**Background**

A consumer toy brand wants a battery toy for children from five years: a sports coupé that drives about, changes into a dinosaur on its own, folds up again and drives on. A contract maker will build it. It competes with toys that need a remote control or a child's hands to change shape. It is used indoors on dry, smooth floors.

**Goals**

- As a car it drives at 0.2 m/s or more on fresh cells. When a wall or chair leg blocks it, it gets away without help.
- It changes shape while running, with light and sound. A full cycle takes no more than 15 s, and each shape holds for at least 1.5 s so that a child can recognise it.
- The dinosaur stands at least 100 mm high.
- It runs for 3 hours on one set of cells.

**Constraints**

- Car: at most 225 x 120 x 75 mm, and 420 g with cells.
- Supply: 4.5 V from AA cells (IEC LR6, up to 14.5 x 50.5 mm), at most 2 W in normal running.
- Children will hold or force the moving parts in any pose. These must give way undamaged, at no more than 3 N on the head.
- It still works, with nothing broken off, after a 1.5 m drop.
- EN 71-1 and IEC 62115 apply. An adult changes the cells with a screwdriver.
- The body colour must change between batches without new tools.
- Volume: 100,000 a year.
- Cost aim: €6.50 ex works, without cells and packaging.

## Design

## What the brief asks of the mechanism

Three load cases count. The toy drives 370 g about (3.6 N). It lifts a head high enough to pass 100 mm. A child holds that head while the motor runs.

The cost aim speaks against a second motor and against sensors. The mass limit sets the walls: the ABS mouldings come to roughly 170 g at 2 mm, so 3 mm would add some 85 g and pass 420 g. Body panels are therefore 2 mm, and the hood 2.3 mm.

## Choices that fix the layout

| Question | Option | Result |
|---|---|---|
| Drive and change | Two motors | Another 17 g motor, 25 mm long, and another driver; dropped for cost |
| | **One motor, always turning one way** | Wheels and lift share an upright shaft |
| Escape from a wall | Bump sensor and steering | More parts and wiring; dropped for cost |
| | **Driven wheels on a free turret** | Blocked wheels make the drive turn the turret |
| Holding each shape | Plain crank | Neck within 1° of its end for 27° of a turn: 0.7 s |
| | **Crank, rocker and fork** | 71° as a car, 80° as a dinosaur: at least 1.8 s |
| Yielding to a hand | Clutch on the crank | No help at dead centre, where the rod can't turn the crank |
| | **Spring at the neck** | Gives in every pose |
| Three cells | Lengthwise | Bay 56 mm long |
| | **Across the car** | Bay 45 mm long, between the rear wheels |

The holding times use the motor's idle speed, the worst case: 6,800 rpm / 1,037 gives 9.2 s a turn.

## A turret that finds its own way

The turret stands under the nose, at x 66. Its shaft drives a crown gear on the axle. When the wheels are blocked, the same torque swivels the turret until they can roll away.

The toy stands on the turret and the rear wheels. The front wheels hang 0.6 mm clear, because they swing sideways with the nose halves and would scrub.

The ratio is 3 x 4 x 2.2 = 26.4. The roof of the gearbox rests on the small hub of the turret's spur gear, which keeps the friction radius short. A collar with 0.5 mm of play only keeps the turret in when the toy is lifted.

## Lifting the head

The neck is 60 mm long and turns 70°. Its head pivot ends at 39 + 60 x sin 111.5° = 95 mm, and the roof stands about 22 mm above that: 117 mm. Two links beside the neck turn the head back by 60°, so it stays nearly level. Pegs on the neck open the jaw.

A one-start worm and two spur stages give 3 x 30 x 3.2 x 3.6 = 1,037 to 1. The worm's lead angle is atan(1.57 / 18.8) = 4.8°, so it holds the pose when the toy is switched off.

The crossed legs of a torsion spring pinch a finger of the lift lever against a finger of the neck. The wire is 1 mm, with 7 coils of 10 mm mean diameter: 206,000 / (64 x 10 x 7) = 46 N mm per radian. With 90° of preload it holds 72 N mm. After the whole 70° it reaches 128 N mm, or 128 / 60 = 2.1 N at the head, square to the neck.

## One slide for five panels

Pins under the neck's pivot push a slide 11.5 mm forward. It spreads two nose halves by 20°, opens two doors by 35° and swings the tail over by 120°. Slots and notches drive each panel both ways, so no return springs are needed.

## Torque, axis by axis

The motor is a 130 frame that stalls at 1.45 N mm on 4.5 V. I take 75% efficiency to the turret shaft and the drive axle, and 25% through the worm train.

| Axis | Needs | Available |
|---|---|---|
| Drive axle | 2 N mm to roll; 12 to slip (1.8 N x 0.6 x 11) | about 29 N mm at stall |
| Turret shaft | about 4 N mm to swivel with one wheel rolling and the other slipping (0.9 N x 0.6 x 24 / 3.4 turns of the shaft to one of the turret) | about 13 N mm at stall |
| Neck with all its followers | about 45 N mm, an estimate | 72 N mm before the spring gives |

The lift takes 45 x 1.2 / (1,037 x 0.25) = 0.21 N mm at the motor, and rolling 2 / (26.4 x 0.75) = 0.10. That leaves some 5,350 rpm, or π x 22 x 5,350 / 26.4 / 60 = 233 mm/s.

If a child holds the head, the rod carries about 22 N. That asks 22 x 5.4 / 259 = 0.46 N mm of the motor, which keeps turning. The crank's overhung axle is 3 mm: at 2 mm it would bend five times as far.

## Materials and processes

At 100,000 a year every plastic piece is moulded. There are 42 different mouldings.

| Pieces | Material | Process and what it asks |
|---|---|---|
| Body panels, bumpers, neck, arms, head, tail, links, door levers, chassis, gearbox, turret, cover | ABS | Injection moulding; draft, and leaning faces where mould halves close |
| Windscreen, side glazing | smoked clear ABS | Injection moulding; flange cemented from behind |
| Gears, worm, rod, rocker, lift lever, slide | acetal | Injection moulding; low friction |
| Road and drive wheels | PP | Injection moulding |
| Tyres | TPE | Injection moulding; stretched between two flanges |
| Pins and five shafts | C10C steel | Cold heading; knurled where pressed in |
| Overload spring | spring steel | Winding and bending |
| Battery contacts | spring steel, nickel plated | Stamping; barbs hold them in slots |
| Board | FR4 | Two layers |

ABS takes screws, cement and moulded-in colour. The body colour sits in nine pieces of their own, so a new batch colour touches nothing else. The toy needs 21 headed pins and pressed shafts, 2.1 million a year, so they are cold formed rather than turned.

## Bought parts and wiring

Motor, 28 mm speaker, slide switch, two 3 mm lamps, sockets, screws, three plain gear axles and a brass insert are bought. One 2.3 x 8 screw serves in 27 places.

The board carries a 0.5 A resettable fuse and protection against reversed cells. It cuts the motor off after 2 s of stall. No two sockets are alike, so no lead fits the wrong one.

Leads cross the car behind the gearbox's foot. Only the lamps' pair bends: it makes a loop of 4 mm radius at the neck's pivot and climbs inside the neck. No wire enters the head or the turret.

## Building it, and changing cells

1. Close turret, gears and lift lever between the gearbox halves. Press in the motor, then close the neck round the pivots and lamps.
2. Fit contacts, speaker and board to the chassis. Screw in the gearbox, plug in the leads and close the cover.
3. Add slide, bumpers, door levers, head, links and tail.
4. Screw down the rear shell, which traps the door levers. Add nose halves, doors, mirrors and wheels.

The owner opens only the battery door. Its one screw has a waist that keeps it in the door, as IEC 62115 asks.

## Against the brief

| Target | Verdict |
|---|---|
| 225 x 120 x 75 mm | Met: about 201 x 108 x 64 |
| 420 g | Met: 370 g, estimated |
| 0.2 m/s on fresh cells | Met by calculation: 0.23 |
| Gets away from obstacles | To be tested on several floors |
| Cycle 15 s, each shape 1.5 s | Met by calculation on fresh cells: about 12 s, and at least 1.8 s; the holding times must be worked out again for a neck that rises by 55° |
| Light and sound | Built in; loudness to be tested |
| Dinosaur 100 mm high | Met: about 117 mm, and with the neck at 55° still 39 + 60 x sin 126.5° + 22 = 109 mm |
| 4.5 V from AA cells | Met: three in series; at 14.5 x 50.5 mm each they take 43.5 x 50.5 mm of the bay's 44.8 x 51.8 mm |
| 2 W in normal running | Met: 0.25 A x 4.5 V = 1.1 W; a stall draws 2.03 W for 2 s |
| 3 hours | To be tested; 2 Ah / 0.25 A gives 8 |
| Gives way, 3 N at the head | Missed for a push straight down on the raised head, which acts 22 mm from the neck's pivot: 72 / 22 = 3.3 N, and more toward the roof's rear, because the head tips forward as the neck sinks. Square to the neck it is 2.1 N. The neck must rise by 55° instead of 70°, with its linkage redrawn: the push then acts at 60 x cos 53.5° = 36 mm and takes 72 / 36 = 2.0 N. The model still has the 70° rise and its linkage. The push on the roof's rear edge has to be measured, and so has the lift's estimated 45 N mm, which grows when the panels open over a shorter turn. Nose halves to be tested |
| 1.5 m drop | To be tested |
| EN 71-1, IEC 62115 | To be tested |
| Body colour | Met |
| €6.50 | Not costed; one motor, no bump sensor and headed pins serve it |

These weak spots remain, and the first two stay open until they are mended or cleared:

- A spread nose half pushed inward can't drive the slide back. The slide's rail has to bend aside. Before release its stress with the nose half pushed fully shut must be worked out, and the rail made narrower if the acetal would stay bent or crack; a narrower rail guides the nose less firmly.
- An open door may sag by about 3.2 mm at its lug, and the ramp that lifts it rises only 3.3 mm. Moulding tolerances can use up that 0.1 mm, and the door would then catch on the chassis' rim. The ramp must be made higher, with the cover's notch to suit, or the hinge given less play.
- The roof seam is 1.2 mm wide, to leave room for the head's play.
- 42 mouldings mean a large tooling bill before the first sale.

design.py (build123d, millimetres) builds the pieces and their assembly, and ends with product, the parts list, where each made piece names the folder of its shop programs. Its other words: bodies: what moves as one, the first standing still; joins: how the copies of a body hold; joints: a tree, each at 0 in the pose drawn; holds_by: the pair that keeps a setting, or hand, or load; stops: copies that meet at the end of a range; loops: pins that close a linkage; couples: gears, screws, belts and cables; rolls: how it runs on the floor; springs: their two ends; cables: drawn only; order: each copy with the way it comes from, and how far; show: about six seconds of the product at work; along: threaded on before the wire is fixed; yearly: how many are made in a year; spec: the ratings, loads, sizes and flows of such a product; drives: what moves each axis. Part 1 of 4:

FILE: design.py
"""Transforming dinosaur car: one motor drives a swivelling wheel turret and, through a worm and a crank, unfolds the coupe."""

import math
from functools import cache

from build123d import *


# x runs from the front lip to the rear; the left side is -y. The shells are drawn about the point on the floor under the lip.
WALL = 2
DRAFT = 0.7  # degrees, on ribs, bosses and inner walls
SHUT_OFF = 3.5  # degrees, on rims along which the halves of a mould close
GAP = 0.2  # between moulded faces that pass each other
CORNER, RIB_ROOT = WALL / 2, WALL / 4  # fillets where walls meet, and at the foot of a rib
SEAM = 0.5  # between panels

# Road wheels
FRONT_AXLE = (56.5, 15.6)  # x, z: the front wheels hang clear of the floor
REAR_AXLE = (161.5, 15)
WHEEL_D, WHEEL_W, WHEEL_FACE = 30, 11, 49.5
RIM_D, HUB_D, WHEEL_WEB, SPOKES, TREADS = 21, 8.4, 3.4, 10, 40
ARCH_R = 16.4

# Control points of the three skins, in rows from front to rear, each row from the middle of the car down to the sill
NOSE_NET = (
    ((14, 3, 28.5), (8, 3, 27), (4, 3, 25), (1.5, 3, 21.5), (1, 3, 14), (0.5, 3, 0)),
    ((14.5, -3.5, 28), (8, -4, 26.5), (4, -4, 24.5), (1.5, -4, 21.5), (1, -4, 14), (0.5, -4, 0)),
    ((17.5, -11, 27.5), (10.5, -16, 25.5), (5.5, -18, 25.5), (3.5, -18.5, 22), (3, -18.5, 14), (2.5, -18.5, 0)),
    ((21, -17, 30), (15, -25.5, 27), (9.5, -32, 29), (8.5, -34, 23.5), (8, -34, 14), (7.5, -34, 0)),
    ((27, -22, 33.5), (22.5, -30.5, 33.5), (18.5, -40.5, 36), (17, -43.5, 26), (16.5, -44, 15), (16, -44.5, 0)),
    ((37, -25, 38), (35, -33, 39), (33, -44, 44), (32.5, -48.5, 32), (32.5, -48.5, 17), (32.5, -49.5, 0)),
    ((51.5, -27.5, 41.5), (50.5, -35.5, 42), (49.5, -44.5, 45.5), (49.5, -49, 34.5), (50, -49.5, 17), (50, -50, 0)),
    ((67.5, -29, 43.5), (67.5, -37, 44), (67.5, -44, 44.5), (68, -48, 34), (68, -48.5, 17), (68, -49, 0)),
    ((82, -30, 45), (82, -38, 45.5), (82, -44, 42.5), (82, -47, 34), (82, -47.5, 17), (82, -48, 0)),
)
HOOD_NET = (
    ((3.5, -4.5, 24), (6.5, -14.5, 22.5), (10.5, -25, 22), (13, -32, 21)),
    ((10.5, -4.5, 29.5), (12, -15, 28), (15, -25, 26.5), (17.5, -34, 25)),
    ((22, -5, 36.5), (23, -15, 35.5), (24.5, -26, 34), (26.5, -37, 32)),
    ((37, -5, 44), (38, -16, 43), (39.5, -28, 41.5), (41.5, -40, 37.5)),
    ((52, -5, 47), (53, -16, 47), (54, -29, 45), (55, -42, 41.5)),
    ((66, -5, 48), (66, -16, 47.5), (66, -29, 46), (66, -42, 43.5)),
)
BODY_NET = (
    ((46, -6.5, 41), (48, -19, 41), (52, -30, 41), (57, -38, 40.5), (59, -41.5, 39.5), (60, -43.5, 38), (61, -45.5, 35.5), (62, -47.5, 31), (62, -48, 20), (62, -48.5, 0)),
    ((54.5, -6.5, 45), (55, -19, 45.5), (59, -30, 45), (64, -38, 45), (67, -40.5, 44), (68, -42.5, 42), (69, -45, 39), (69, -47.5, 33), (69, -48, 21), (69, -48.5, 0)),
    ((69.5, -6.5, 53.5), (70.5, -18.5, 53), (72.5, -29, 52), (74.5, -36, 52), (77, -38.5, 49.5), (78, -40, 45.5), (79, -44.5, 42), (79, -47, 35), (79, -47.5, 22), (79, -48, 0)),
    ((87, -6.5, 62.5), (87.5, -17.5, 62), (88.5, -27, 60.5), (89.5, -33, 60.5), (90.5, -35.5, 55), (91, -39, 45.5), (91, -44.5, 42.5), (91, -47, 34.5), (91, -47.5, 22), (91, -48, 0)),
    ((103, -6, 64.5), (103, -17, 63.5), (103, -25.5, 62), (104, -31.5, 60.5), (105, -35.5, 54.5), (105, -39, 46), (106, -44.5, 43), (106, -47, 34.5), (106, -47.5, 22), (106, -48, 0)),
    ((122, -5.5, 60.5), (122, -15.5, 60.5), (122, -24, 59.5), (122, -30.5, 58), (122, -35, 53.5), (122, -39, 47.5), (122, -45, 44), (122, -47.5, 35), (122, -48, 22), (122, -48.5, 0)),
    ((140, -5.5, 55), (140, -14.5, 56), (140, -22.5, 57.5), (140, -29, 55.5), (140, -34.5, 51), (140, -38.5, 47.5), (140, -45, 42.5), (140, -48, 33.5), (140, -48.5, 22), (140, -49.5, 0)),
    ((157, -5.5, 50), (157, -14.5, 51), (157, -22.5, 53.5), (157, -29, 51.5), (157, -34, 49), (157, -39, 46), (157, -45, 41.5), (157, -49, 34), (157, -49.5, 22), (157, -50, 0)),
    ((174, -5.5, 44.5), (174, -15, 45), (174, -23, 46), (174, -29, 46), (174, -34.5, 45.5), (174, -39.5, 43.5), (174, -45.5, 39.5), (174, -48.5, 32), (174, -49, 21), (174, -50, 0)),
    ((191, -6, 39), (191, -15, 39), (191, -23, 39.5), (190.5, -29.5, 40), (190, -34.5, 39.5), (189, -40, 38), (190, -45.5, 35.5), (188.5, -48.5, 30), (186, -49, 19), (184.5, -50, 0)),
    ((200, -5, 32), (200, -14, 32), (199.5, -22, 32), (199, -28.5, 31.5), (198.5, -33.5, 31), (198.5, -39.5, 29.5), (196.5, -44.5, 27.5), (195, -47, 23), (192, -48, 14), (189.5, -49, -3)),
    ((200.5, -5, 18), (200.5, -13, 18), (200, -20, 18), (199.5, -26.5, 17.5), (199.5, -31.5, 17), (199.5, -37.5, 16), (197.5, -42, 14), (196, -45, 11), (193.5, -47.5, 5), (191, -48.5, -6)),
    ((201.5, -4, -9), (201.5, -12, -9), (201, -19, -9), (200.5, -25.5, -9), (200.5, -30.5, -9), (200.5, -36, -9), (199, -40.5, -9), (197, -44, -9), (195, -47, -9), (193, -48, -9)),
)
# The stretch of a skin that a panel is cut from: net, whether it is mirrored, rows from and to, columns from and to
NOSE_SKIN = (NOSE_NET, False, 0, 1, 0, 1)
LAMP_SKIN = (NOSE_NET, False, 0.3, 0.72, 0.05, 0.68)
HOOD_SKIN = (HOOD_NET, True, 0, 1, 0, 1)
CAB_SKIN = (BODY_NET, True, 0, 0.64, 0.1, 0.9)
SCREEN_SKIN = (BODY_NET, True, 0.005, 0.25, 0.27, 0.73)
DOOR_SKIN = (BODY_NET, True, 0.07, 0.66, 0.66, 1)
WINDOW_SKIN = (BODY_NET, True, 0.1, 0.58, 0.67, 0.83)
VENT_SKIN = (BODY_NET, True, 0.26, 0.55, 0.82, 0.96)
REAR_SKIN = (BODY_NET, True, 0.36, 0.97, 0, 1)  # its corners don't tuck under, so that it leaves a two-part mould
TAIL_SKIN = (BODY_NET, True, 0.38, 0.86, 0.32, 0.68)
REAR_LAMP_SKIN = (BODY_NET, True, 0.76, 0.92, 0.58, 0.86)

# Outlines of the panels. In plan: (x, y) of the left side. From the side: (x, z). A list inside a list is one smooth curve.
HOOD_FRONT = [(7.4, 0), (9.2, -9), (12, -17.5)]
HOOD_SIDE = [(12, -17.5), (16, -21.6), (22, -24.8), (29, -27.4), (37, -30.4), (48, -33), (60.5, -35)]
HOOD_REAR, HOOD_PEAK = [(60.5, -35), (55.3, -27.3), (51.7, -18), (49.5, -9), (48.6, -2)], (49.6, 0)
HOOD_CREASE = 0.5  # how far the middle of the spine stands up
NOSE_LEDGE = [(4.6, 2), [(5, 0), (6.1, -8.5), (8.3, -18.2)], (14, -19.6), (14, 2)]
NOSE_LIP = [(19, 17), (19, 18.1), (29.6, 20.1), (32.8, 18.5), (37.5, 11), (36, 9), (30, 9)]  # from the side
RELIEF = 0.35  # of the ledge and the lip
HOOD_WALL = 2.3
HOOD_SPINE = [(13, 0), (13, -7.6), (38, -8), (48, -22.6), (55, -33), (55, -38), (64, -38), (64, 0)]
LOUVRE_INNER = [(16.7, -8.2), (22.7, -8.3), (30, -8.4), (37.5, -8.5)]
LOUVRE_OUTER = [(20, -16.6), (27.4, -18.7), (35.8, -20.6), (46, -21.8)]
COWL_FRONT = [(50.2, 0), (51, -9), (53.2, -18), (56.8, -27), (62, -35.4), (63.6, -38), (66, -40.2), (70, -41.6), (75, -41.8)]
SCREEN_FOOT = [(55.8, 0), (56.4, -12), (58, -21.6), (60.6, -29), (63.6, -35.2)]
SCREEN_SIDE = [(63.6, -35.2), (69.7, -34.2), (75.7, -32.6), (87.4, -29)]
SCREEN_TOP = [(87.4, -29), (87, -22), (86.3, -12), (86, 0)]
CAB_REAR, ROOF_SEAM = 152.6, 1.2  # the seam across the roof, wide enough for the play of the head
PILLAR_EDGE = [(75.5, 43), (78, 46.8), (82, 51), (87, 55.6), (91.4, 58.7)]
PILLAR_CREASE, PILLAR_RISE = [(69.4, -40.3, 44.8), (73.2, -38.1, 48.5), (78.7, -35.8, 52.6), (86, -33.1, 57.2), (93, -29.6, 60)], 0.5
ROOF_EDGE = [(91.4, 58.7), (100, 58.4), (109, 57.7), (118, 56.8), (127, 55.4), (141, 52), (154, 48.9)]
ROOF_TRIM = [(100, -33.2), (108, -32.1), (116, -31.5), (125, -31.15), (133, -31.5), (142, -32.45), (154, -33.8)]  # leaves a land on the edge over the door
NOSE_REAR, NOSE_SEAM, BUMPER_SEAM = 75, 0.2, 0.4  # the seams on the centreline, at their foot
WING_RIB = (73, -46.1, 38)  # behind the wing's rear edge: its front, its face at the sill, and its top
BUMPER_TOP, BUMPER_STEP = 18, [(32, 18), (36.6, 10.6)]
LAMP_INNER = [(13.4, -35), (15.6, -33.2), (20, -32), (24.3, -33), (28.7, -36.4), (33, -40.4)]
LAMP_OUTER = [(33, -40.4), (30.5, -42.6), (26.5, -43), (22, -42), (17.6, -40.2), (15, -38), (13.4, -35)]
LAMP_RISE = 1.4
SILL_Z, SILL_TOP, SILL_Y = 7.4, 11.2, 49.3
SILL_FADE = [(70, -49.9), (82, -49.7), (96, -49.4), (110, -49), (119, -48.7), (127, -47.9)]
DOOR_FRONT = 77.5
DOOR_FOOT = [(DOOR_FRONT, 6), (100, 6.6), (113, 7.7), (121, 8.2), (127.5, 7.6)]
DOOR_REAR = [(126.4, 5), (128.4, 14.8), (132, 22.3), (137, 28.9), (144.4, 34.2), (152.6, 38.7), (156.6, 41.8), (157.8, 46), (158, 52)]  # where it meets y = -DOOR_Y
DOOR_TRIM = [(88, -31.4), (100, -31.3), (111, -30.9), (124, -30.3), (138, -31.2), (156, -33.3)]  # leaves a land inside the door's upper edge
DOOR_Y, DOOR_BEVEL = 48, 20  # the rear seam is bevelled, so that the door lifts out of it
WINDOW_FRONT = [[(93.5, 55.6), (101, 55.8), (110, 55.5), (119.3, 54.5)], [(115.2, 47.2), (103.5, 46.2), (93.5, 45.6), (84.6, 45.4)], (84.7, 47)]
WINDOW_REAR = [[(123.9, 54), (133.3, 51.9), (142.4, 48.9)], (119.5, 47.5)]
VENT_FRAME = [[(105.2, 31), (108.6, 34.8), (115, 38.4), (125, 40.2), (134.4, 40.3)], (135.8, 39.8), (136.5, 38.6), (136.2, 36.9), (128.8, 28.7), (127, 27.9), (105.6, 30.2)]
VENT_MOUTH = [[(108.4, 31.3), (113.2, 35.3), (121, 37.6), (129, 37.6)], (130, 37), (130.1, 35.9), (125.2, 30.2), (123.4, 29.4)]
VENT_SLATS = [((116.5, 36), (129, 34.8)), ((114.5, 33.9), (127, 32.5)), ((112.5, 31.9), (125, 30.4))]
BADGE = (83.2, 84.7, 25.4, 32.8)
BADGE_FINS = [[(84, 31.3), (86.2, 32.6), (84, 32.7)], [(84, 27.4), (86.8, 28.6), (84, 30)], [(84, 25.5), (85.8, 26.2), (84, 27)]]
REAR_LAMP = [[(195, -20), (194.4, -28), (193, -37)], [(196, -37), (197.4, -28), (198, -20)]]
REAR_FOOT = [(178, 6), (181, 6), (187, 13.5), (205, 13.5)]
LIP = [(-0.3, 0), (1.6, -13), (3.4, -24), (2.6, -26), (7.8, -39), (11.8, -47), (12.8, -48.3), (14.2, -49), (16, -49.2), (29, -48.6), (29, -46)]
LIP_Z = (4.2, 5.7)
TAIL_EDGE = [(124.5, -8.6), (140, -10), (155, -13), (168, -17.8), (178, -22.5), (191, -22.5)]
BUMPER_COURSES = [(-0.7, 13.6), (-0.3, 10), (0.1, 7.2), (1.1, LIP_Z[1] - 0.5)]  # how far out, and the foot of each
RISER_X, BUMPER_BACK = 30.5, 1.9  # the back of the wall lies so far inside the nose's outline, at its foot
GLASS_FLANGE, GLASS_TRIM = 1.4, [(92, -31.6), (107, -30.4), (121, -29.3), (131, -29.4), (146, -32)]
TAIL_PLATES = [(130, 7, 1), (140, 9, 1), (152, 10, 1.1), (164, 10, 1.3), (176, 10, 1.5)]  # along the spine: front end, length, height
TAIL_SPIKES = [(158, 6, 5), (165, 7, 6.5), (173, 8, 7.5)]  # under it: front end, length, depth
TAIL_SPUR = (174.5, -19.8, 49.6)  # tip of the spur on the left rail
MIRROR_AT, MIRROR_SWEEP = (71.5, -39.8, 45.8), 36  # seat, and degrees swept back
MIRROR_TENON, MIRROR_GRIP = ((-1, 0), (0.4, 0), 3.2), 2.6  # an oblong tenon sets the sweep
# Sections of a mirror: along, middle height, degrees of lean, half height, half depth
MIRROR_ROWS = [(-0.3, 0, 90, 2.7, 2.1), (0.8, 1.7, 55, 2.2, 2), (3.2, 2.7, 20, 2, 1.8), (6, 3.2, 5, 2.3, 1.9), (9, 3.5, 0, 3.2, 2.1), (11.5, 3.4, 0, 3.6, 2.2), (14, 2.9, 0, 3, 2), (15.7, 2.4, 0, 1.9, 1.4), (16.4, 2.2, 0, 0.8, 0.6)]

# Fastenings: thread-forming screws 2.3 x 8 (2.3 x 6 with a flange) and steel pins of 2 and 3 mm
SCREW_D, SCREW_L, SCREW_HEAD, SCREW_HEAD_H, FLANGE_D, FLANGE_L = 2.3, 8, 4.4, 1.9, 8, 6
PILOT, CLEAR, SINK, SINK_DEPTH, BOSS = 1.8, 2.6, 4.9, 2, 4.6
DEEP_PILOT, FLANGE_PILOT = 7.3, FLANGE_L + 0.6
CEMENT = 0.12  # play in a cemented seat
PIN, PIN_HEAD_H, PIN_RIM = 2, 0.8, 1.2  # the head stands out so far all round
HINGE_PIN, LINK_PIN, WHEEL_PIN = (PIN, 6, 4), (PIN, 8, 4.6), (3, 13, 7)  # diameter, length, and how much of the tip is pressed in
WHEEL_EYE, WHEEL_SEAT = 7, (WHEEL_FACE - WHEEL_W - GAP, 29.6)  # the boss that a wheel pin is pressed into, from its face inward
RUN, TIGHT, GEAR_BORE, EYE = 2.2, 1.98, 1.96, 4.4  # a bore that a pin runs in, one for a knurled pin, one for a shaft in a gear, and the boss round them

# Chassis
FLOOR = (5.8, 7.8)
CELL_D, CELL_L = 14.3, 50.3  # IEC LR6
CELL_X, CELL_Z, CELL_PITCH = 161, 14.6, 14.8
CELLS = [CELL_X + k * CELL_PITCH for k in (-1, 0, 1)]
BAY_FRONT, BAY_REAR, BAY_Y, BAY_ROOF = CELL_X - 22.4, CELL_X + 22.4, 27.8, 22.3
DECK, BAY_FOOT = BAY_ROOF + 1.8, 1.5  # the fillet that joins the bay to the floor
LID_Z, LID_SCREW, LID_TONGUE = (5.2, 7.2), (188.4, 0), (14, 22)
LID_THREAD, LID_SCREW_L, LID_WAIST, LID_WAIST_L, LID_HOLE = 2.5, 10, 1.8, 6, 2.1  # a waisted M2.5 screw, driven through the door's narrow hole, stays with the door (IEC 62115)
INSERT_D, INSERT_L = 3.5, 4
INSERT_Z = LID_Z[0] + LID_WAIST_L + 0.2
CONTACT_T, CONTACT_W, CONTACT_Z, CONTACT_Y = 0.2, 10, (7.3, 22.1), 27.75
LEAF_W, LEAF_ROOT, LEAF_L, LEAF_ANGLE, LEAF_R = 4.5, 1.2, 8.4, 23, 1  # drawn free; it presses with 1 N on a cell of 49.2 and 3 N on one of 50.5
BARB, BARB_Y, CELL_STOP = 0.4, (1, 3), 25.9
CELL_WAYS = (1, -1, 1)  # the side that each cell's plus points to
PLUS_STOP, PIP_GAP = 23.9, 5.9  # two shoulders let only a cell's pip reach a plus contact
TAG_W, TAG_H, TAG_HOLE, TAG_Z = 3, 7, 1.2, 27.6  # an end contact's solder tag stands up through the deck
# Each contact: the x of its middle, the side it stands on, and how many cells it touches
CONTACTS = [(CELLS[0], 1, 1), (CELLS[2], -1, 1), ((CELLS[0] + CELLS[1]) / 2, -1, 2), ((CELLS[1] + CELLS[2]) / 2, 1, 2)]
SHELF = [(178.5, 0), (178.5, -36.5), (186.5, -36.5), (197, -19), (197.4, 0)]
LID_Y, TONGUE_X = BAY_Y + 0.8, BAY_FRONT - 4
LEAF_SLIT, LEAF_K = 0.6, 0.5
LEAF_FLAT = LEAF_L + math.radians(LEAF_ANGLE) * (LEAF_R + LEAF_K * CONTACT_T)
SILL_STOP = 46  # the floor backs the rear shell ahead of the wheels
SHELL_SCREWS = [(183, -33), (194.4, -14)]
SPEAKER_AT, SPEAKER_D, SPEAKER_SEAT = (105, -28), 28, 8.8
BOARD_X, BOARD_Y, BOARD_Z, BOARD_T = (110.5, 132.5), (14, 42), 12.9, 1.2
BOARD_SCREWS = [(114, 17.5), (129, 38.5)]
SWITCH_AT, SWITCH_TRAVEL, SWITCH_PITCH, SWITCH_HOLE = (118, 38), 2, 2.5, 0.9
ZH, PICOBLADE = (1.5, 0.7, 3.5, 4.5), (1.25, 0.5, 3.2, 4.2)  # JST ZH and Molex PicoBlade: pitch, hole in the board, width and height of the socket
# No two sockets are alike, so that no lead fits the wrong one. Each: its first pin, the way its row runs along x, series and ways; a third way stays empty
SOCKETS = {"supply": ((129.75, 32), -1, ZH, 3), "motor": ((114.75, 32), -1, ZH, 2), "speaker": ((128.75, 16.65), 1, PICOBLADE, 2), "lamps": ((118.75, 16.65), 1, PICOBLADE, 3)}
COVER_X, COVER_WALL, COVER_CORNERS, COVER_SCREWS = (84.8, 140.6), 1.2, (2.2, 3.4), [(82.6, 27), (136.8, 38.5)]
LEAD_CLIPS = [(126, -22), (140, -33.4)]
TURRET_X, TURRET_D, TURRET_ROOM = 66, 39.4, 42

# Bought units
MOTOR_D, MOTOR_FLATS, MOTOR_L, MOTOR_CAP, MOTOR_BOSS, MOTOR_SHAFT_L = 20.1, 15.1, 25, 5, 6.1, 9  # frame 130
MOTOR_BOSS_H, MOTOR_TABS, MOTOR_TAB_X = 1.6, 3, 6.6
SLEEVE_L, MOTOR_GRIP = 6.5, 0.04  # of its seat on the gearbox
SPEAKER_H, SPEAKER_RIM, SPEAKER_RIM_H, SPEAKER_TRAY, SPEAKER_FLOOR, SPEAKER_CUP = 5, 2, 0.6, 2.6, 22, 13.5
SWITCH_BODY, SWITCH_LEVER = (8.5, 3.7, 3.5), (2, 1.5, 5)
SOCKET_END, SOCKET_ASIDE, PLUG_TOP, PLUG_GRIP = 1.5, 0.45, 5.6, 0.02  # a socket reaches so far past its outer pins, and its middle lies so far beside their row
LAMP_D, LAMP_FLANGE, LAMP_LEADS = 3, (3.8, 1), 4

# Gear train, module 0.5: 26 to 1 to the wheels and 1037 to 1 to the crank. All teeth, shafts and pivots in gearbox and turret run in silicone grease
MODULE, SHIFT, BACKLASH = 0.5, 0.3, 0.14
PINION, MOTOR_CROWN, SPUR, AXLE_CROWN, WORM_WHEEL, MIDDLE_GEAR, CRANK_GEAR = 10, 30, 40, 22, 30, 32, 36
WORM_D, WORM_L, PINION_W, GEAR_W, HUB = 6, 9, 4, 3, 4.6


def centres(a, b):
    return MODULE * (a + b) / 2


def polar(centre, radius, degrees):
    return centre[0] + radius * math.cos(math.radians(degrees)), centre[1] + radius * math.sin(math.radians(degrees))


def heading(a, b):
    return math.degrees(math.atan2(b[1] - a[1], b[0] - a[0]))


IDLER_X = TURRET_X + centres(SPUR, SPUR) - 2 * SHIFT * MODULE
UPRIGHT_X = IDLER_X + centres(SPUR, PINION)
MOTOR_Z, AXLE_Z, DRIVE_WHEEL_D, DRIVE_WHEEL_Y = 15.4, 11, 22, (9, 15)
TYRE_T, TYRE_STRETCH, RIM_FLANGE = 1.5, 0.5, (1, 0.9)  # the tyre lies between two flanges, so wide and so high
MOTOR_AT, UPRIGHT, IDLER, TURRET = (UPRIGHT_X, MOTOR_Z), (UPRIGHT_X, 0), (IDLER_X, 0), (TURRET_X, 0)
WORM_WHEEL_AT, WORM_FOOT = (UPRIGHT_X + (WORM_D + MODULE * WORM_WHEEL) / 2, 21.9), FLOOR[1] + GAP  # the worm shaft floats between its two tips
MIDDLE_SLANT, CRANK_SLANT = -21, 58
MIDDLE_AT = polar(WORM_WHEEL_AT, centres(PINION, MIDDLE_GEAR), MIDDLE_SLANT)
CRANK_AT = polar(MIDDLE_AT, centres(PINION, CRANK_GEAR), CRANK_SLANT)
BOX_Y, BOX_WALL, BOX_NOSE, BOX_TOP = 12.5, 1.5, 23, 32
BOX_CORNERS, BOX_EDGE = (2.6, 1.8), 1.5 * BOX_WALL  # radii of its outline, round and hollow, and of the edge round each side
BOX_ROOT = BOX_Y - BOX_WALL + 0.1  # bosses near that edge spring from this level
BOX_SIDE = [(48.6, BOX_NOSE), (87.4, BOX_NOSE), (87.4, FLOOR[1]), (131.6, FLOOR[1]), (131.6, 15), (136, 19.5), (136, DECK + GAP), (149.7, DECK + GAP), (158, 32.6), (158, 42.6), (154.4, 48.2),
            (139, 52), (134, 49.6), (129, 41.4), (119, 39.5), (112, BOX_TOP), (48.6, BOX_TOP)]
BOX_SCREWS, BOX_FEET = [(52.8, 27.5), (91.6, 18.6), (153.6, 40.2)], [(106.6, 8.8), (128.9, 8.8)]
TOWER_D, TOWER_TOP, THRUST_PAD = 5.4, 41, (5, 33.2)  # the upper bearing of the turret shaft; length and top of the pad that takes the worm's thrust
COLLAR_D, COLLAR_FLANGE, COLLAR_PLAY = 8, 11, 0.5  # the collar only keeps the turret in when the toy is lifted or dropped
COLLAR_Z = (BOX_NOSE + BOX_WALL + COLLAR_PLAY, 26.2)  # its flange
CASE_TOP = BOX_NOSE - 0.7
CASE_Y, CASE_SCREW = 6.5, (11.8, 10.6)
CASE_SIDE = [(-15.6, 6), (-7, 2.2), (7, 2.2), (15.6, 6), (15.6, 13.5), (6.4, CASE_TOP), (-6.4, CASE_TOP), (-15.6, 13.5)]
PRESSURE = math.radians(20)
SPUR_Z, SPUR_HUB, SPUR_DISH = 27, (-0.75, 3.45), (15.4, 1.4)  # the car rests on the turret by this hub
CROWN_WEB, CROWN_ROOT, CROWN_TIP = 1.3, 0.62, 0.4
CROWN_PITCH = CROWN_WEB + CROWN_ROOT  # above its back
CROWN_OFFSET = MODULE * (PINION / 2 + SHIFT)  # from there to the pinion's axis
MOTOR_CROWN_Z = MOTOR_Z - CROWN_OFFSET - CROWN_PITCH
WORM_Z = BOX_TOP - BOX_WALL - 0.3 - PINION_W - WORM_L
MOTOR_CROWN_HUB = (FLOOR[1] + BOX_WALL + 0.5 - MOTOR_CROWN_Z, WORM_Z - MOTOR_CROWN_Z)
AXLE_CROWN_Y = CROWN_OFFSET + CROWN_PITCH
AXLE_CROWN_HUB = (AXLE_CROWN_Y - (CASE_Y - BOX_WALL - 0.15), AXLE_CROWN_Y + CASE_Y - BOX_WALL - 0.15)
WORM_LEAD = math.pi * MODULE
# Gears on shafts along y turn about their own z, which points to the left
WORM_PINION_Y, MIDDLE_WHEEL_Y, MIDDLE_PINION_Y = 9.5, (6.5, 9.5), 3.2
SHAFT_Y = (-4.5, 11.5)  # of the two gear shafts along y
# Shafts that carry pressed gears and wheels: length, and the stretches that are knurled
IDLER_SHAFT, TURRET_SHAFT, WORM_SHAFT = (8, [(2.4, 6.1)]), (26, [(0.5, 3.5), (12.1, 15.8)]), (24, [(2, 22)])
LEVER_SHAFT, SLIDE_PIN = (28, [(13.5, 24.5)]), (10, [(0.5, 5.8)])
IDLER_STEP = (23.9, 25.6)  # the idler shaft stands on its tip in this blind bearing
AXLE = (2 * DRIVE_WHEEL_Y[1], [(0.5, 5.5), (11, 19), (24.5, 29.5)])
SKIRT_Z, TURRET_PINION_Z = (5.6, 7.4), 14.2

# Linkage: the neck turns 70 degrees and takes all panels with it
NECK_AT, NECK_L, NECK_SLANT, NECK_SWING = (144, 39), 60, 181.5, 70
HEAD_AT = polar(NECK_AT, NECK_L, NECK_SLANT)
LEVER = 10
LEVER_AT, LEVER_OPEN = (polar(NECK_AT, LEVER, -90 + way * NECK_SWING / 2) for way in (1, -1))
STROKE = LEVER_AT[0] - LEVER_OPEN[0]
# The crank swings a rocker, whose pin runs in the fork of the lift lever. At both ends of the swing the pin moves along the fork,
# so that the toy stays a car for a fifth of each cycle and a dinosaur for as long.
ROCKER_REACH, ROCKER_SLANT, ROCKER_OVER = 11, -79, (7, 2)  # from the neck's pivot, and degrees that it swings on when shut and open
ROCKER_AT, ROCKER_L = polar(NECK_AT, ROCKER_REACH, ROCKER_SLANT), ROCKER_REACH * math.sin(math.radians(NECK_SWING / 2))
FORK_SLANT, FORK_L = ROCKER_SLANT + NECK_SWING / 2, 11
ROCKER_ANGLE, ROCKER_SWING = FORK_SLANT + 90, 180 - NECK_SWING
ROCKER_PIN_AT = polar(ROCKER_AT, ROCKER_L, ROCKER_ANGLE)
ROD_FAR, ROD_NEAR = (math.dist(CRANK_AT, polar(ROCKER_AT, ROCKER_L, ROCKER_ANGLE + swing)) for swing in (-ROCKER_OVER[0], ROCKER_SWING + ROCKER_OVER[1]))
ROD_L, THROW, ROD_SPAN = (ROD_FAR + ROD_NEAR) / 2, (ROD_FAR - ROD_NEAR) / 2, math.dist(CRANK_AT, ROCKER_PIN_AT)
CRANK_ANGLE = heading(CRANK_AT, ROCKER_PIN_AT) + math.degrees(math.acos((THROW ** 2 + ROD_SPAN ** 2 - ROD_L ** 2) / (2 * THROW * ROD_SPAN)))
CRANK_PIN_AT = polar(CRANK_AT, THROW, CRANK_ANGLE)
CRANK_PEG, ROD_EYE, ROCKER_JOURNAL, CRANK_HUB, CRANK_AXLE, CRANK_DISH, BEARING_BOSS = 3, 5.8, 4, 5.4, (3, 12), (13.6, 0.9), 7
FORK_Y, ROD_Y, ROCKER_Y, CRANK_GEAR_Y = (-1.6, 0.8), (1, 2.9), (3.1, 5.6), (3.2, 6.2)  # to the right of the middle
# The overload spring: its crossed legs pinch a finger of the lift lever and a finger of the neck. It holds them together up to 72 N mm
# (the lift takes 45), and gives either way and in any pose when a hand forces a panel: 128 N mm, or 2 N at the head, after the whole swing.
SPRING_D, SPRING_WIRE, SPRING_COILS, SPRING_PITCH, SPRING_BEND, SPRING_WIND, SPRING_LEG = 10, 1, 7, 1.1, 2, 90, 11.4  # mean diameter; degrees of preload
SPRING_Y, ARBOR = 0.3 - FORK_Y[0], 7.8  # where it begins, left of the middle
FINGER_SLANT, FINGER_W, LEVER_FINGER, NECK_FINGER = 210, 5, (5.8, 8.5), (8.8, 11.6)  # radii
FINGER_TIP = 0.2  # left of the middle: the neck's finger reaches so far past the spring's inner leg that no side play lets the leg slip off
SPRING_CROSS = math.degrees(math.asin(((FINGER_W + SPRING_WIRE) / 2 - SPRING_BEND) / (SPRING_D / 2 + SPRING_BEND)))  # each end of the coil passes the fingers by so much
SPRING_RISE = SPRING_PITCH * (SPRING_COILS + SPRING_CROSS / 180)
LINK_FOOT, LINK_HEAD, HEAD_SWING = polar(NECK_AT, 10.2, 45), polar(HEAD_AT, 12, 45), 60
JAW_AT, JAW_PEG, JAW_SWING = polar(HEAD_AT, 15, 180), polar(HEAD_AT, 5.5, 180 + HEAD_SWING / 2), 30
NOSE_AT, NOSE_PIN, NOSE_SWING = (72, -31), (98, -29), 20
NOSE_STOP = ((92.4, 96), 15.9)  # a pad on the gearbox for the leg of the spread nose: from and to along the car, and how far out
RAIL_REST = (90, 97.5)  # a ledge on the gearbox under the slide's left rail, from and to along the car
DOOR_AT, DOOR_SWING = (167.5, -39), 35
DOOR_PIN = (DOOR_AT[0], DOOR_AT[1] + STROKE / math.tan(math.radians(DOOR_SWING)))
TAIL_AT, TAIL_SWING = (182, 37.8), 120
TAIL_PEG = polar(TAIL_AT, STROKE / 2 / math.sin(math.radians(TAIL_SWING / 2)), -90 + TAIL_SWING / 2)
TAIL_STOP = ((176.3, 178.3), (12.4, 15.2), 30.8)  # the base of the tail meets two posts when it is out: their length, width and top
SLIDE_PEG, JAW_PEG_D, TRUNNION, CHEEK_D, ANCHOR_D, LINK_W = 3.2, 2.6, 5, 10.4, 6.8, 5.4
# How far from the middle the moving plates lie
NECK_Y, LEVER_Y, JAW_Y, FRAME_Y, LINK_Y = (12.9, 14.7), 19.1, (14.9, 17), (17.2, 19.4), (19.8, 22.8)
EAR_Y, LUG_Y, RAIL_Y, CHEEK_Y = (15.6, 19.8), (20, 22), (19.8, 26.9), 16.3
# And how high
SLIDE_Z, LEG_Z, KNUCKLE_Z, DOOR_ARM_Z = (DECK + 0.1, DECK + 2.1), (DECK + 2.4, DECK + 2.4 + WALL), (31.9, 37.1), (32.8, 36.2)
KNUCKLE_D, SPIGOT, SPIGOT_TIP, HINGE_TOWER = 8.4, 5, (3.4, 40.6), (7.4, 29.6, 38.1)  # the tip: diameter and top; the tower: length, inner and outer side
GUIDE_AT, GUIDE_TOP = (CELL_X + CELL_PITCH / 2, 0), DECK + 3.4
NOSE_POST, NOSE_TAPER, NOSE_SLEEVE, NOSE_SEAT, NOSE_SCREWS = 8.2, 4.3, 11.6, 14, [(17.5, -29.5), (36.5, -35.5)]
TENON_X, TENON_Y = (127.5, 136), (-44.6, -39.6)
DOOR_LUG_X, RIM_Y, RIM_TOP, RIM_ROOT = 109.3, (42.3, 43.75), FLOOR[1] + 6, 0.7
DOOR_LUG_RISE, DOOR_LUG_ROOM = 3.3, (1.8, 3.2)  # an open door sags in its hinge, so that its lug comes in low and to the rear: the ramp's rise, and the cover's notch ahead and behind

# Neck, arms, head frame and jaw
NECK_SIDE = [(76, 34.6), (78, 32.6), (88, 32.6), (89, 33.3), (90, 32.6), (94.4, 32.6), (95, THRUST_PAD[1]), (101.4, THRUST_PAD[1]), (102, 32.6), (110.5, 32.6), (116, 37), (131, 37),
             (131, 50), (126, 51.2), (124.5, 53.2), (119, 52.6), (117, 55), (111, 53.2), (109, 55.4), (103, 52.6), (101, 54.4), (95, 50.4), (83, 46), (76, 40)]
NECK_ROOM = [(79.2, 35.2), (79.7, 34.7), (109.5, 34.7), (109.5, 30), (140, 30), (140, 48.2), (130, 48.2), (119, 50.8), (111, 51.3), (103, 50.7), (95.6, 48.6), (86.6, 45.3), (85.9, 44.3), (79.2, 38.5)]
NECK_OPENING = [(108.6, 40), (108.6, 0), (180, 0), (180, 80), (129.6, 80), (129.6, 47)]  # behind the ends of its floor and its roof
NECK_SCREWS, WIRE_HOLE, WIRE_CLIP, WIRE_D = [(93.5, 41.5), (118.5, 46)], (125, 43), (134, 41), 0.9
WIRE_LOOP = 4  # radius of the slack loop that the lamps' leads make round the neck's pivot
LAMPS, LAMP_SUNK = [((76, 37), 180), ((80.8, 44.1), 131)], 2.1  # where each leaves the neck's tip and which way it looks; how deep its back lies
SHOULDER, ELBOW, WRIST, ARM_T, ARM_PEG, CLAWS = (107, 46), (108, 37), (102.5, 31), 3.8, 2.4, (172, 208, 244)
PALATE_Z, PALATE_REAR = (23.8, 25.8), 46
PALATE = [(12.2, 0), (12.8, -7), (15.4, -15), (23, -20.6), (33, -22.4), (PALATE_REAR, -22.8)]
SNOUT = [(15.5, 0), (18, -11.5), (26.5, -FRAME_Y[1])]
FRAME_FOOT = [(PALATE_REAR + 3, PALATE_Z[0]), (60, 33.2), (88, 33.2), (101.5, 49)]
FRAME_TOP = [(101.5, 52.4), (87, 52.4), (64, 42.5), (58, 40.6), (48, 40.6), (38, 37.6), (26, 31.2), (17, 26.8), (10, 26.4)]
UPPER_TEETH = [(14.4, -3.2, 4.5), (15.4, -9.4, 5.5), (19.4, -15.6, 8), (25.4, -19.2, 6.5), (31.4, -20.1, 7.5), (37.4, -20.5, 6), (43, -20.6, 5)]  # x, y, length
JAW_Z = (10.5, 12.3, 17.5)  # chin, floor, gum
JAW_FLOOR = 36  # its rear edge passes the gearbox's nose even when head and jaw droop in the play of their pivots
JAW_RIM = [(18, 0), (20, -8.5), (28, -JAW_Y[1])]
JAW_FOOT = [(PALATE_REAR, JAW_Z[0]), (56, 20), (66, 31.4), (78.4, 30.4)]
LOWER_TEETH = [(20, -2.6, 4.5), (22.4, -8.4, 5.8), (28.6, -14.7, 5.8), (34.4, -15, 5.5), (40.2, -15, 5.5)]
TOOTH_D = 3.6
HOOD_SCREWS, CAB_SCREW, CAB_SEAT = [(24, 0), (39, 0)], (97, -25.6), 52.4
THROAT, HOOD_PEG, HOOD_PEG_D, TONGUE_T = (15.9, 37.2, 39), (48.2, -11.5), 2.4, 1.8  # half width, underside and top of the shelf behind the throat; the pegs that stand in it


# ---------------------------------------------------------------- sketches and features

def outline(path):
    """A closed face through corners; a list among them is a smooth curve."""
    runs = [step if isinstance(step, list) else [step] for step in path]
    edges = []
    for run, following in zip(runs, runs[1:] + runs[:1]):
        if len(run) > 1:
            edges.append(Edge.make_spline([Vector(*p) for p in run]))
        if math.dist(run[-1], following[0]) > 1e-6:
            edges.append(Edge.make_line(run[-1], following[0]))
    return upright(Face(Wire(edges)))


def upright(face):
    return face if face.normal_at().Z > 0 else -face


def flip(path):
    """The other side of a path in plan, run backward."""
    return [flip(step) if isinstance(step, list) else (step[0], -step[1]) for step in reversed(path)]


def shifted(points, by):
    """An open line moved sideways, to its left by so much."""
    out = []
    for k, (x, y) in enumerate(points):
        (ax, ay), (bx, by_) = points[max(k - 1, 0)], points[min(k + 1, len(points) - 1)]
        length = math.hypot(bx - ax, by_ - ay)
        out.append((x - by * (by_ - ay) / length, y + by * (bx - ax) / length))
    return out


def grown(face, by):
    edges = face.outer_wire().offset_2d(by).edges()
    return upright(Face(Wire([Edge.make_spline([edge @ (k / 12) for k in range(13)]) if edge.geom_type == GeomType.OFFSET else edge for edge in edges])))


def disc(centre, d):
    return Face(Wire.make_circle(d / 2, Plane((*centre, 0))))


def oblong(x0, x1, y0, y1, r=0):
    face = outline([(x0, y0), (x1, y0), (x1, y1), (x0, y1)])
    return upright(face.fillet_2d(r, face.vertices())) if r else face


def rounded(path, radius, hollow=None):
    """A closed face, drawn anticlockwise, whose corners are rounded: all alike, the hollow ones by a radius of their own, or each by its own from a list."""
    arcs = []
    for k, (before, corner, after) in enumerate(zip(path[-1:] + path[:-1], path, path[1:] + path[:1])):
        back, ahead = heading(corner, before), heading(corner, after)
        half = ((ahead - back + 180) % 360 - 180) / 2
        r = radius[k] if isinstance(radius, list) else hollow if hollow and half > 0 else radius
        leg, reach = r / math.tan(math.radians(abs(half))), r / math.sin(math.radians(abs(half)))
        arcs.append((polar(corner, leg, back), polar(corner, reach - r, back + half), polar(corner, leg, ahead)))
    lines = [Edge.make_line(arc[2], following[0]) for arc, following in zip(arcs, arcs[1:] + arcs[:1])]
    return upright(Face(Wire([edge for arc, line in zip(arcs, lines) for edge in ([line] if arc[0] == arc[2] else [Edge.make_three_point_arc(*arc), line])])))


def strap(a, b, d, d_end=None):
    """Two circles and the tangents that join them."""
    ra, rb, way = d / 2, (d_end or d) / 2, heading(a, b)
    side = math.degrees(math.acos((ra - rb) / math.dist(a, b)))
    p, q, r, s = polar(a, ra, way + side), polar(a, ra, way - side), polar(b, rb, way - side), polar(b, rb, way + side)
    return upright(Face(Wire([Edge.make_three_point_arc(p, polar(a, ra, way + 180), q), Edge.make_line(q, r), Edge.make_three_point_arc(r, polar(b, rb, way), s), Edge.make_line(s, p)])))


def sector(centre, radii, start, end):
    """A piece of a ring between two angles."""
    inner, outer = ([polar(centre, r, angle) for angle in (start, (start + end) / 2, end)] for r in radii)
    return upright(Face(Wire([Edge.make_three_point_arc(*inner), Edge.make_line(inner[2], outer[2]), Edge.make_three_point_arc(*outer[::-1]), Edge.make_line(outer[0], inner[0])])))


def inset(edge, by):
    """A closed outline moved inward, its corners kept sharp."""
    if any(side.geom_type != GeomType.LINE for side in edge.edges()):
        return edge, edge.offset_2d(-by, Kind.INTERSECTION)
    corners = [side @ 0 for side in edge.order_edges()]
    sides = [(b - a).normalized() for a, b in zip(corners, corners[1:] + corners[:1])]
    inward = Vector(0, 0, math.copysign(1, sum(a.cross(side).Z * (b - a).length for a, b, side in zip(corners, corners[1:] + corners[:1], sides))))
    moved = [corner + inward.cross(a + b) * by / (1 + a.dot(b)) for corner, a, b in zip(corners, sides[-1:] + sides[:-1], sides)]
    return Wire.make_polygon(corners), Wire.make_polygon(moved)


def prism(face, root, tip, draft=0.0, plane=Plane.XY):
    """The face drawn from one level of the plane to another, narrowing by the draft."""
    high = (0, 0, abs(tip - root))
    if draft:
        foot, top = inset(face.outer_wire(), high[2] * math.tan(math.radians(draft)))
        solid = Solid.make_loft([foot, top.translate(high)], ruled=True)
    else:
        solid = Solid.extrude(face, high)
    return plane * (solid if tip > root else solid.mirror(Plane.XY)).translate((0, 0, root))


def post(centre, d, root, tip, draft=DRAFT, plane=Plane.XY):
    """A round boss or hole, d across at its root."""
    high = abs(tip - root)
    base = Plane((*centre, root), (1, 0, 0), (0, 0, 1 if tip > root else -1))
    solid = Solid.make_cone(d / 2, d / 2 - high * math.tan(math.radians(draft)), high, base) if draft else Solid.make_cylinder(d / 2, high, base)
    return plane * solid


def peg(centre, d, root, tip, plane=Plane.XY):
    """A parallel peg with a chamfered tip."""
    short = tip - math.copysign(0.3, tip - root)
    return plane * turned([(0, root), (d / 2, root), (d / 2, short), (d / 2 - 0.3, tip), (0, tip)]).translate((*centre, 0))


def bore(centre, d, mouth, end, lead=0.3, plane=Plane.XY):
    """A hole with a lead-in at its mouth. A deep one goes on with draft."""
    way, deep = 1 if end > mouth else -1, abs(end - mouth)
    plain = deep if deep <= 2.5 * d else lead + 2
    floor = [(d / 2 - (deep - plain) * math.tan(math.radians(DRAFT)), end)] if plain < deep else []
    section = outline([(0, mouth - way * 0.1), (d / 2 + lead + 0.1, mouth - way * 0.1), (d / 2, mouth + way * lead), (d / 2, mouth + way * plain), *floor, (0, end)])
    return plane * Solid.revolve(Plane.XZ * section, 360, Axis.Z).translate((*centre, 0))


def turned(profile):
    """A profile of (radius, z), revolved."""
    return Solid.revolve(Plane.XZ * outline(profile), 360, Axis.Z)


def edges_at(shape, *points):
    """The edge that passes nearest each point."""
    return [min(shape.edges(), key=lambda edge: edge.distance_to(point)) for point in points]


def crowned(solid, radius, axis=Axis.Z):
    """With the rim of its end along that axis rounded."""
    return solid.fillet(radius, solid.faces().sort_by(axis)[-1].edges())


def rooted(solid, level, radius=RIB_ROOT):
    """A rib, wall or boss with a fillet all round its foot, where it stands on a plate at that level or hangs from it."""
    box = solid.bounding_box()
    plate = prism(oblong(box.min.X - 5, box.max.X + 5, box.min.Y - 5, box.max.Y + 5), level, level - math.copysign(1, box.center().Z - level))
    joined = plate + solid
    feet = [edge for edge in joined.edges().filter_by_position(Axis.Z, level - 0.01, level + 0.01) if edge.distance_to(solid) < 0.01]
    return joined.fillet(radius, feet) - plate


def both(point):
    """A point in plan and its twin on the other side."""
    return point, (point[0], -point[1])


def halved(path):
    """A closed outline in plan from its left half."""
    return outline(path + [p for p in flip(path) if p not in path])


def cut(*solids):
    for solid in solids:
        add(solid, mode=Mode.SUBTRACT)


def keep(solid):
    add(solid, mode=Mode.INTERSECT)


def through(face):
    """An outline in plan, through the whole height of the car."""
    return prism(face, -20, 90)


def sideways(face, root, tip, draft=DRAFT):
    """An outline from the side, drawn from so far left of the middle to so far."""
    return prism(face, root, tip, draft, Plane.XZ)


def across(face, near=60, far=-60):
    """An outline from the side, from so far left of the middle to so far."""
    return prism(face, far, near, plane=Plane.XZ)


def side_on(at, y=0):
    return [at[0], y, at[1]]


def facing_left(at, y, angle=0):
    """A place on an axis along y, seen from the left side."""
    return Location(side_on(at, y), (90, 0, angle))


def outward(at, y):
    """The same, looking out of the side that y lies on."""
    return Location(side_on(at, y), (90 if y < 0 else -90, 0, 0))


def standing(at, z, angle=0):
    return Location((*at, z), (0, 0, angle))


def hanging(at, z):
    return Location((*at, z), (180, 0, 0))


# ---------------------------------------------------------------- skins

def weights(count, t):
    """How much each of count control points counts at t, on an even cubic B-spline."""
    knots = [0] * 3 + [k / (count - 3) for k in range(count - 2)] + [1] * 3
    t = min(max(t, 0), 1 - 1e-12)
    w = [float(a <= t < b) for a, b in zip(knots, knots[1:])]
    for n in (1, 2, 3):
        w = [(w[k] and w[k] * (t - knots[k]) / (knots[k + n] - knots[k])) + (w[k + 1] and w[k + 1] * (knots[k + n + 1] - t) / (knots[k + n + 1] - knots[k + 1])) for k in range(len(w) - 1)]
    return [(k, share) for k, share in enumerate(w) if share]


def on_net(net, mirrored, u, v):
    rows = [(a, [(x, -y, z) for x, y, z in net[i][::-1]] + list(net[i]) if mirrored else net[i]) for i, a in weights(len(net), u)]
    columns = weights(len(rows[0][1]), v)
    return Vector(*(sum(a * b * row[j][k] for a, row in rows for j, b in columns) for k in range(3)))


@cache
def skin_grid(skin):
    """Points of a skin, each with its outward normal."""
    net, mirrored, u0, u1, v0, v1 = skin
    rows, columns = 8 + round(3 * len(net) * (u1 - u0)), 8 + round(3 * len(net[0]) * (1 + mirrored) * (v1 - v0))
    at, e = lambda u, v: on_net(net, mirrored, u, v), 1e-4
    spots = [[(u0 + (u1 - u0) * i / rows, v0 + (v1 - v0) * j / columns) for j in range(columns + 1)] for i in range(rows + 1)]
    return [[(at(u, v), (at(u, v + e) - at(u, v - e)).cross(at(u + e, v) - at(u - e, v)).normalized()) for u, v in row] for row in spots]

@cache
def surface(skin, depth):
    """The skin sunk by depth: a size, or a function of the place."""
    points = [[p - n * (depth(p) if callable(depth) else depth) for p, n in row] for row in skin_grid(skin)]
    return Face.make_surface_from_array_of_points(points, tol=0.02, min_deg=3, max_deg=3)


def between(a, b):
    """The solid between two like surfaces."""
    sides = [Face.make_surface_from_curves(p, q) for p, q in zip(a.edges(), b.edges())]
    solid = Solid(Shell([a, b, *sides]))
    return solid if solid.volume > 0 else Solid(solid.wrapped.Reversed())


def layer(skin, outer, inner):
    """What lies between two depths under a skin; a depth below 0 stands proud."""
    return between(surface(skin, outer), surface(skin, inner))


# ---------------------------------------------------------------- body panels

def hanging_boss(at, foot, skin, wall=WALL, pilot=PILOT, d=BOSS):
    """A boss from a level up into the wall of a panel, cored from below."""
    top = min(p.Z for p, _ in surface(skin, wall).find_intersection_points(Axis((*at, 0), (0, 0, 1))))
    add(post(at, d + 2 * (top + 5 - foot) * math.tan(math.radians(DRAFT)), top + 5, foot) - layer(skin, -9, wall / 2))
    cut(bore(at, pilot, foot, top - 0.2))


def arch(axle, foot, grow=0):
    """A wheel arch from the side, from its front foot to its rear, flared for draft."""
    bow = [polar(axle, ARCH_R + grow, 176 - 21.5 * k) for k in range(9)]
    front, rear = ((bow[0][1] - z) * math.tan(math.radians(SHUT_OFF)) for z in foot)
    return [(bow[0][0] - front, foot[0] + grow), bow, (bow[-1][0] + rear, foot[1] + grow)]


def hood_opening():
    """In plan, what the left nose half leaves to the hood and the cab."""
    front, side, cowl = (shifted(line, -SEAM) for line in (HOOD_FRONT, HOOD_SIDE, COWL_FRONT[-4:]))
    corner = ((front[-1][0] + side[0][0]) / 2, (front[-1][1] + side[0][1]) / 2)
    return outline([(front[0][0], 15), [(front[0][0], 0), front[1], corner], [corner, *side[1:]], cowl, (95, cowl[-1][1]), (95, 15)])


def past_middle(foot, seam):
    """What lies beyond the seam on the nose's centreline, which opens upward from its foot."""
    side = [(-seam / 2 - rise * math.tan(math.radians(0.6)), foot + rise) for rise in (-3, 20)]
    return prism(outline([*side, (15, side[1][1]), (15, side[0][1])]), -15, 24, plane=Plane.YZ)


def under_nose(grow=0):
    """From the side, what lies under the nose's edge."""
    (x0, z0), (x1, z1) = BUMPER_STEP
    return outline([(-15, z0 + grow), (x0 - grow, z0 + grow), (x1 - grow, z1 + grow), *arch(FRONT_AXLE, (z1, SILL_Z), grow), (95, SILL_Z + grow), (95, -15), (-15, -15)])


def wing_rib_face(grow=0):
    """From the front, the foot and top of the rib's face. It leans enough for the halves of a mould to close along it."""
    _, y, top = WING_RIB
    return [(y - grow + (z - SILL_Z) * math.tan(math.radians(SHUT_OFF)), z) for z in (SILL_Z - 2, top)]


def sill(x0, x1):
    """The step along the foot of the left side."""
    section = outline([(-SILL_Y - 0.2, 3), (-47, 3), (-47, SILL_TOP + 1.4), (-SILL_Y, SILL_TOP - 1)])
    return prism(section, x0, x1, plane=Plane.YZ)


def lamp_dome(p):
    return -0.25 - LAMP_RISE * math.exp(-((p.X - 22.5) / 11) ** 2 - ((p.Y + 37 + 0.15 * (p.X - 22.5)) / 4.5) ** 2)


@cache
def make_left_nose():
    with BuildPart() as nose:
        add(layer(NOSE_SKIN, 0, WALL))
        add(layer(LAMP_SKIN, lamp_dome, WALL / 2) & through(outline([LAMP_INNER, LAMP_OUTER])))
        add([layer(NOSE_SKIN, -RELIEF, WALL / 2) & zone for zone in (through(outline(NOSE_LEDGE)), across(outline(NOSE_LIP), 60, 40))])
        add(sill(FRONT_AXLE[0] + 10, NOSE_REAR + 2))
        (foot, top), (front, _, _) = wing_rib_face(), WING_RIB
        rib = prism(outline([foot, top, (top[0] - 0.6, top[1]), (foot[0] - 0.6, 25), (foot[0] - 0.9, foot[1])]), front - 3, NOSE_REAR + 1, plane=Plane.YZ)
        add(rib & across(outline([(front, 0), (80, 0), (80, 50), (front - 1, 50)])))
        cut(through(hood_opening()), across(under_nose()), across(outline([(NOSE_REAR, SILL_Z - 1), (95, SILL_Z - 1), (95, 60), (NOSE_REAR - 0.55, 60)])), past_middle(BUMPER_TOP, NOSE_SEAM))
        for at, foot in zip(NOSE_SCREWS, (BUMPER_TOP, LEG_Z[1])):
            hanging_boss(at, foot, NOSE_SKIN)
    return nose.part


def make_right_nose():
    return mirror(make_left_nose(), Plane.XZ)


@cache
def nose_contour(out):
    """The nose in plan at the bumper's top, from its middle to the wheel arch, moved out by so much."""
    points = []
    for k in range(25):
        column = [on_net(NOSE_NET, False, 0.02 + 0.03 * k, 0.6 + v / 100) for v in range(40)]
        p = min(column, key=lambda p: abs(p.Z - BUMPER_TOP))
        points.append((p.X, p.Y))
    return shifted(points, -out)


def bumper_band(out, foot, top, inside=-2):
    """A course of the bumper's wall, which stands out from the nose's outline by so much at its top."""
    lean = (top - foot) * math.tan(math.radians(2))
    rings = [outline([nose_contour(out + k), nose_contour(inside + k)[::-1]]).outer_wire().translate((0, 0, z)) for k, z in ((lean, foot), (0, top))]
    return Solid.make_loft(rings, ruled=True)


def bumper_room(grow=0):
    """What lies behind the bumper's wall and under its shelf. The wall leans enough for the halves of a mould to close along it."""
    rings = []
    for z in (LIP_Z[0] - 1, BUMPER_TOP - WALL + grow):
        line = nose_contour(grow - BUMPER_BACK - (z - LIP_Z[0]) * math.tan(math.radians(SHUT_OFF)))[1:]
        line = [*flip(line[:4]), *line, (line[-1][0] + 4, line[-1][1] - 0.3)]
        rings.append(outline([line, (line[-1][0], line[0][1])]).outer_wire().translate((0, 0, z)))
    room = Solid.make_loft(rings, ruled=True)
    return room.fillet(CORNER + grow, edges_at(room, (*line[12], z)))


def nose_slot():
    """Where the slide's pin lies in the leg when the nose is shut and when it is spread."""
    spread = (NOSE_PIN[0] - STROKE, NOSE_PIN[1])
    return NOSE_PIN, polar(NOSE_AT, math.dist(NOSE_AT, spread), heading(NOSE_AT, spread) - NOSE_SWING)


def over_fin():
    """From the side, what lies over the bumper's rear end."""
    (x0, z0), (x1, z1) = BUMPER_STEP
    return outline([(x0 - 0.2, z0 + 1), (x0 - 0.2, z0), (x1 - 0.1, z1 - 0.15), (70, z1 - 0.15), (70, z0 + 1)])


def under_fin(grow=0):
    """And what lies under it and behind it."""
    end, top = FRONT_AXLE[0] - ARCH_R - grow, BUMPER_STEP[1][1]
    return outline([(28, 0), (28, LIP_Z[0] + 0.1 + grow), (end - 0.26, 6.4 + grow), (end, top), (70, top), (71, 0)])


def riser():
    """From the side, the step from the bumper's shelf up to its leg."""
    shelf, (under, top) = BUMPER_TOP - WALL, LEG_Z
    x = lambda z: RISER_X + (z - shelf) / (top - shelf)
    path = [(RISER_X - 4, shelf), (RISER_X, shelf), (x(under), under), (RISER_X + 4, under), (RISER_X + 4, top), (x(top) - WALL, top), (x(BUMPER_TOP) - WALL, BUMPER_TOP), (RISER_X - 4, BUMPER_TOP)]
    return rounded(path, [0, 0, CORNER, 0, 0, CORNER + WALL, CORNER, 0])


def wheel_bore(axle, side):
    d, _, grip = WHEEL_PIN
    return bore(axle, d - 0.03, side * WHEEL_SEAT[0], side * (WHEEL_SEAT[0] - grip - 0.3), plane=Plane.XZ)
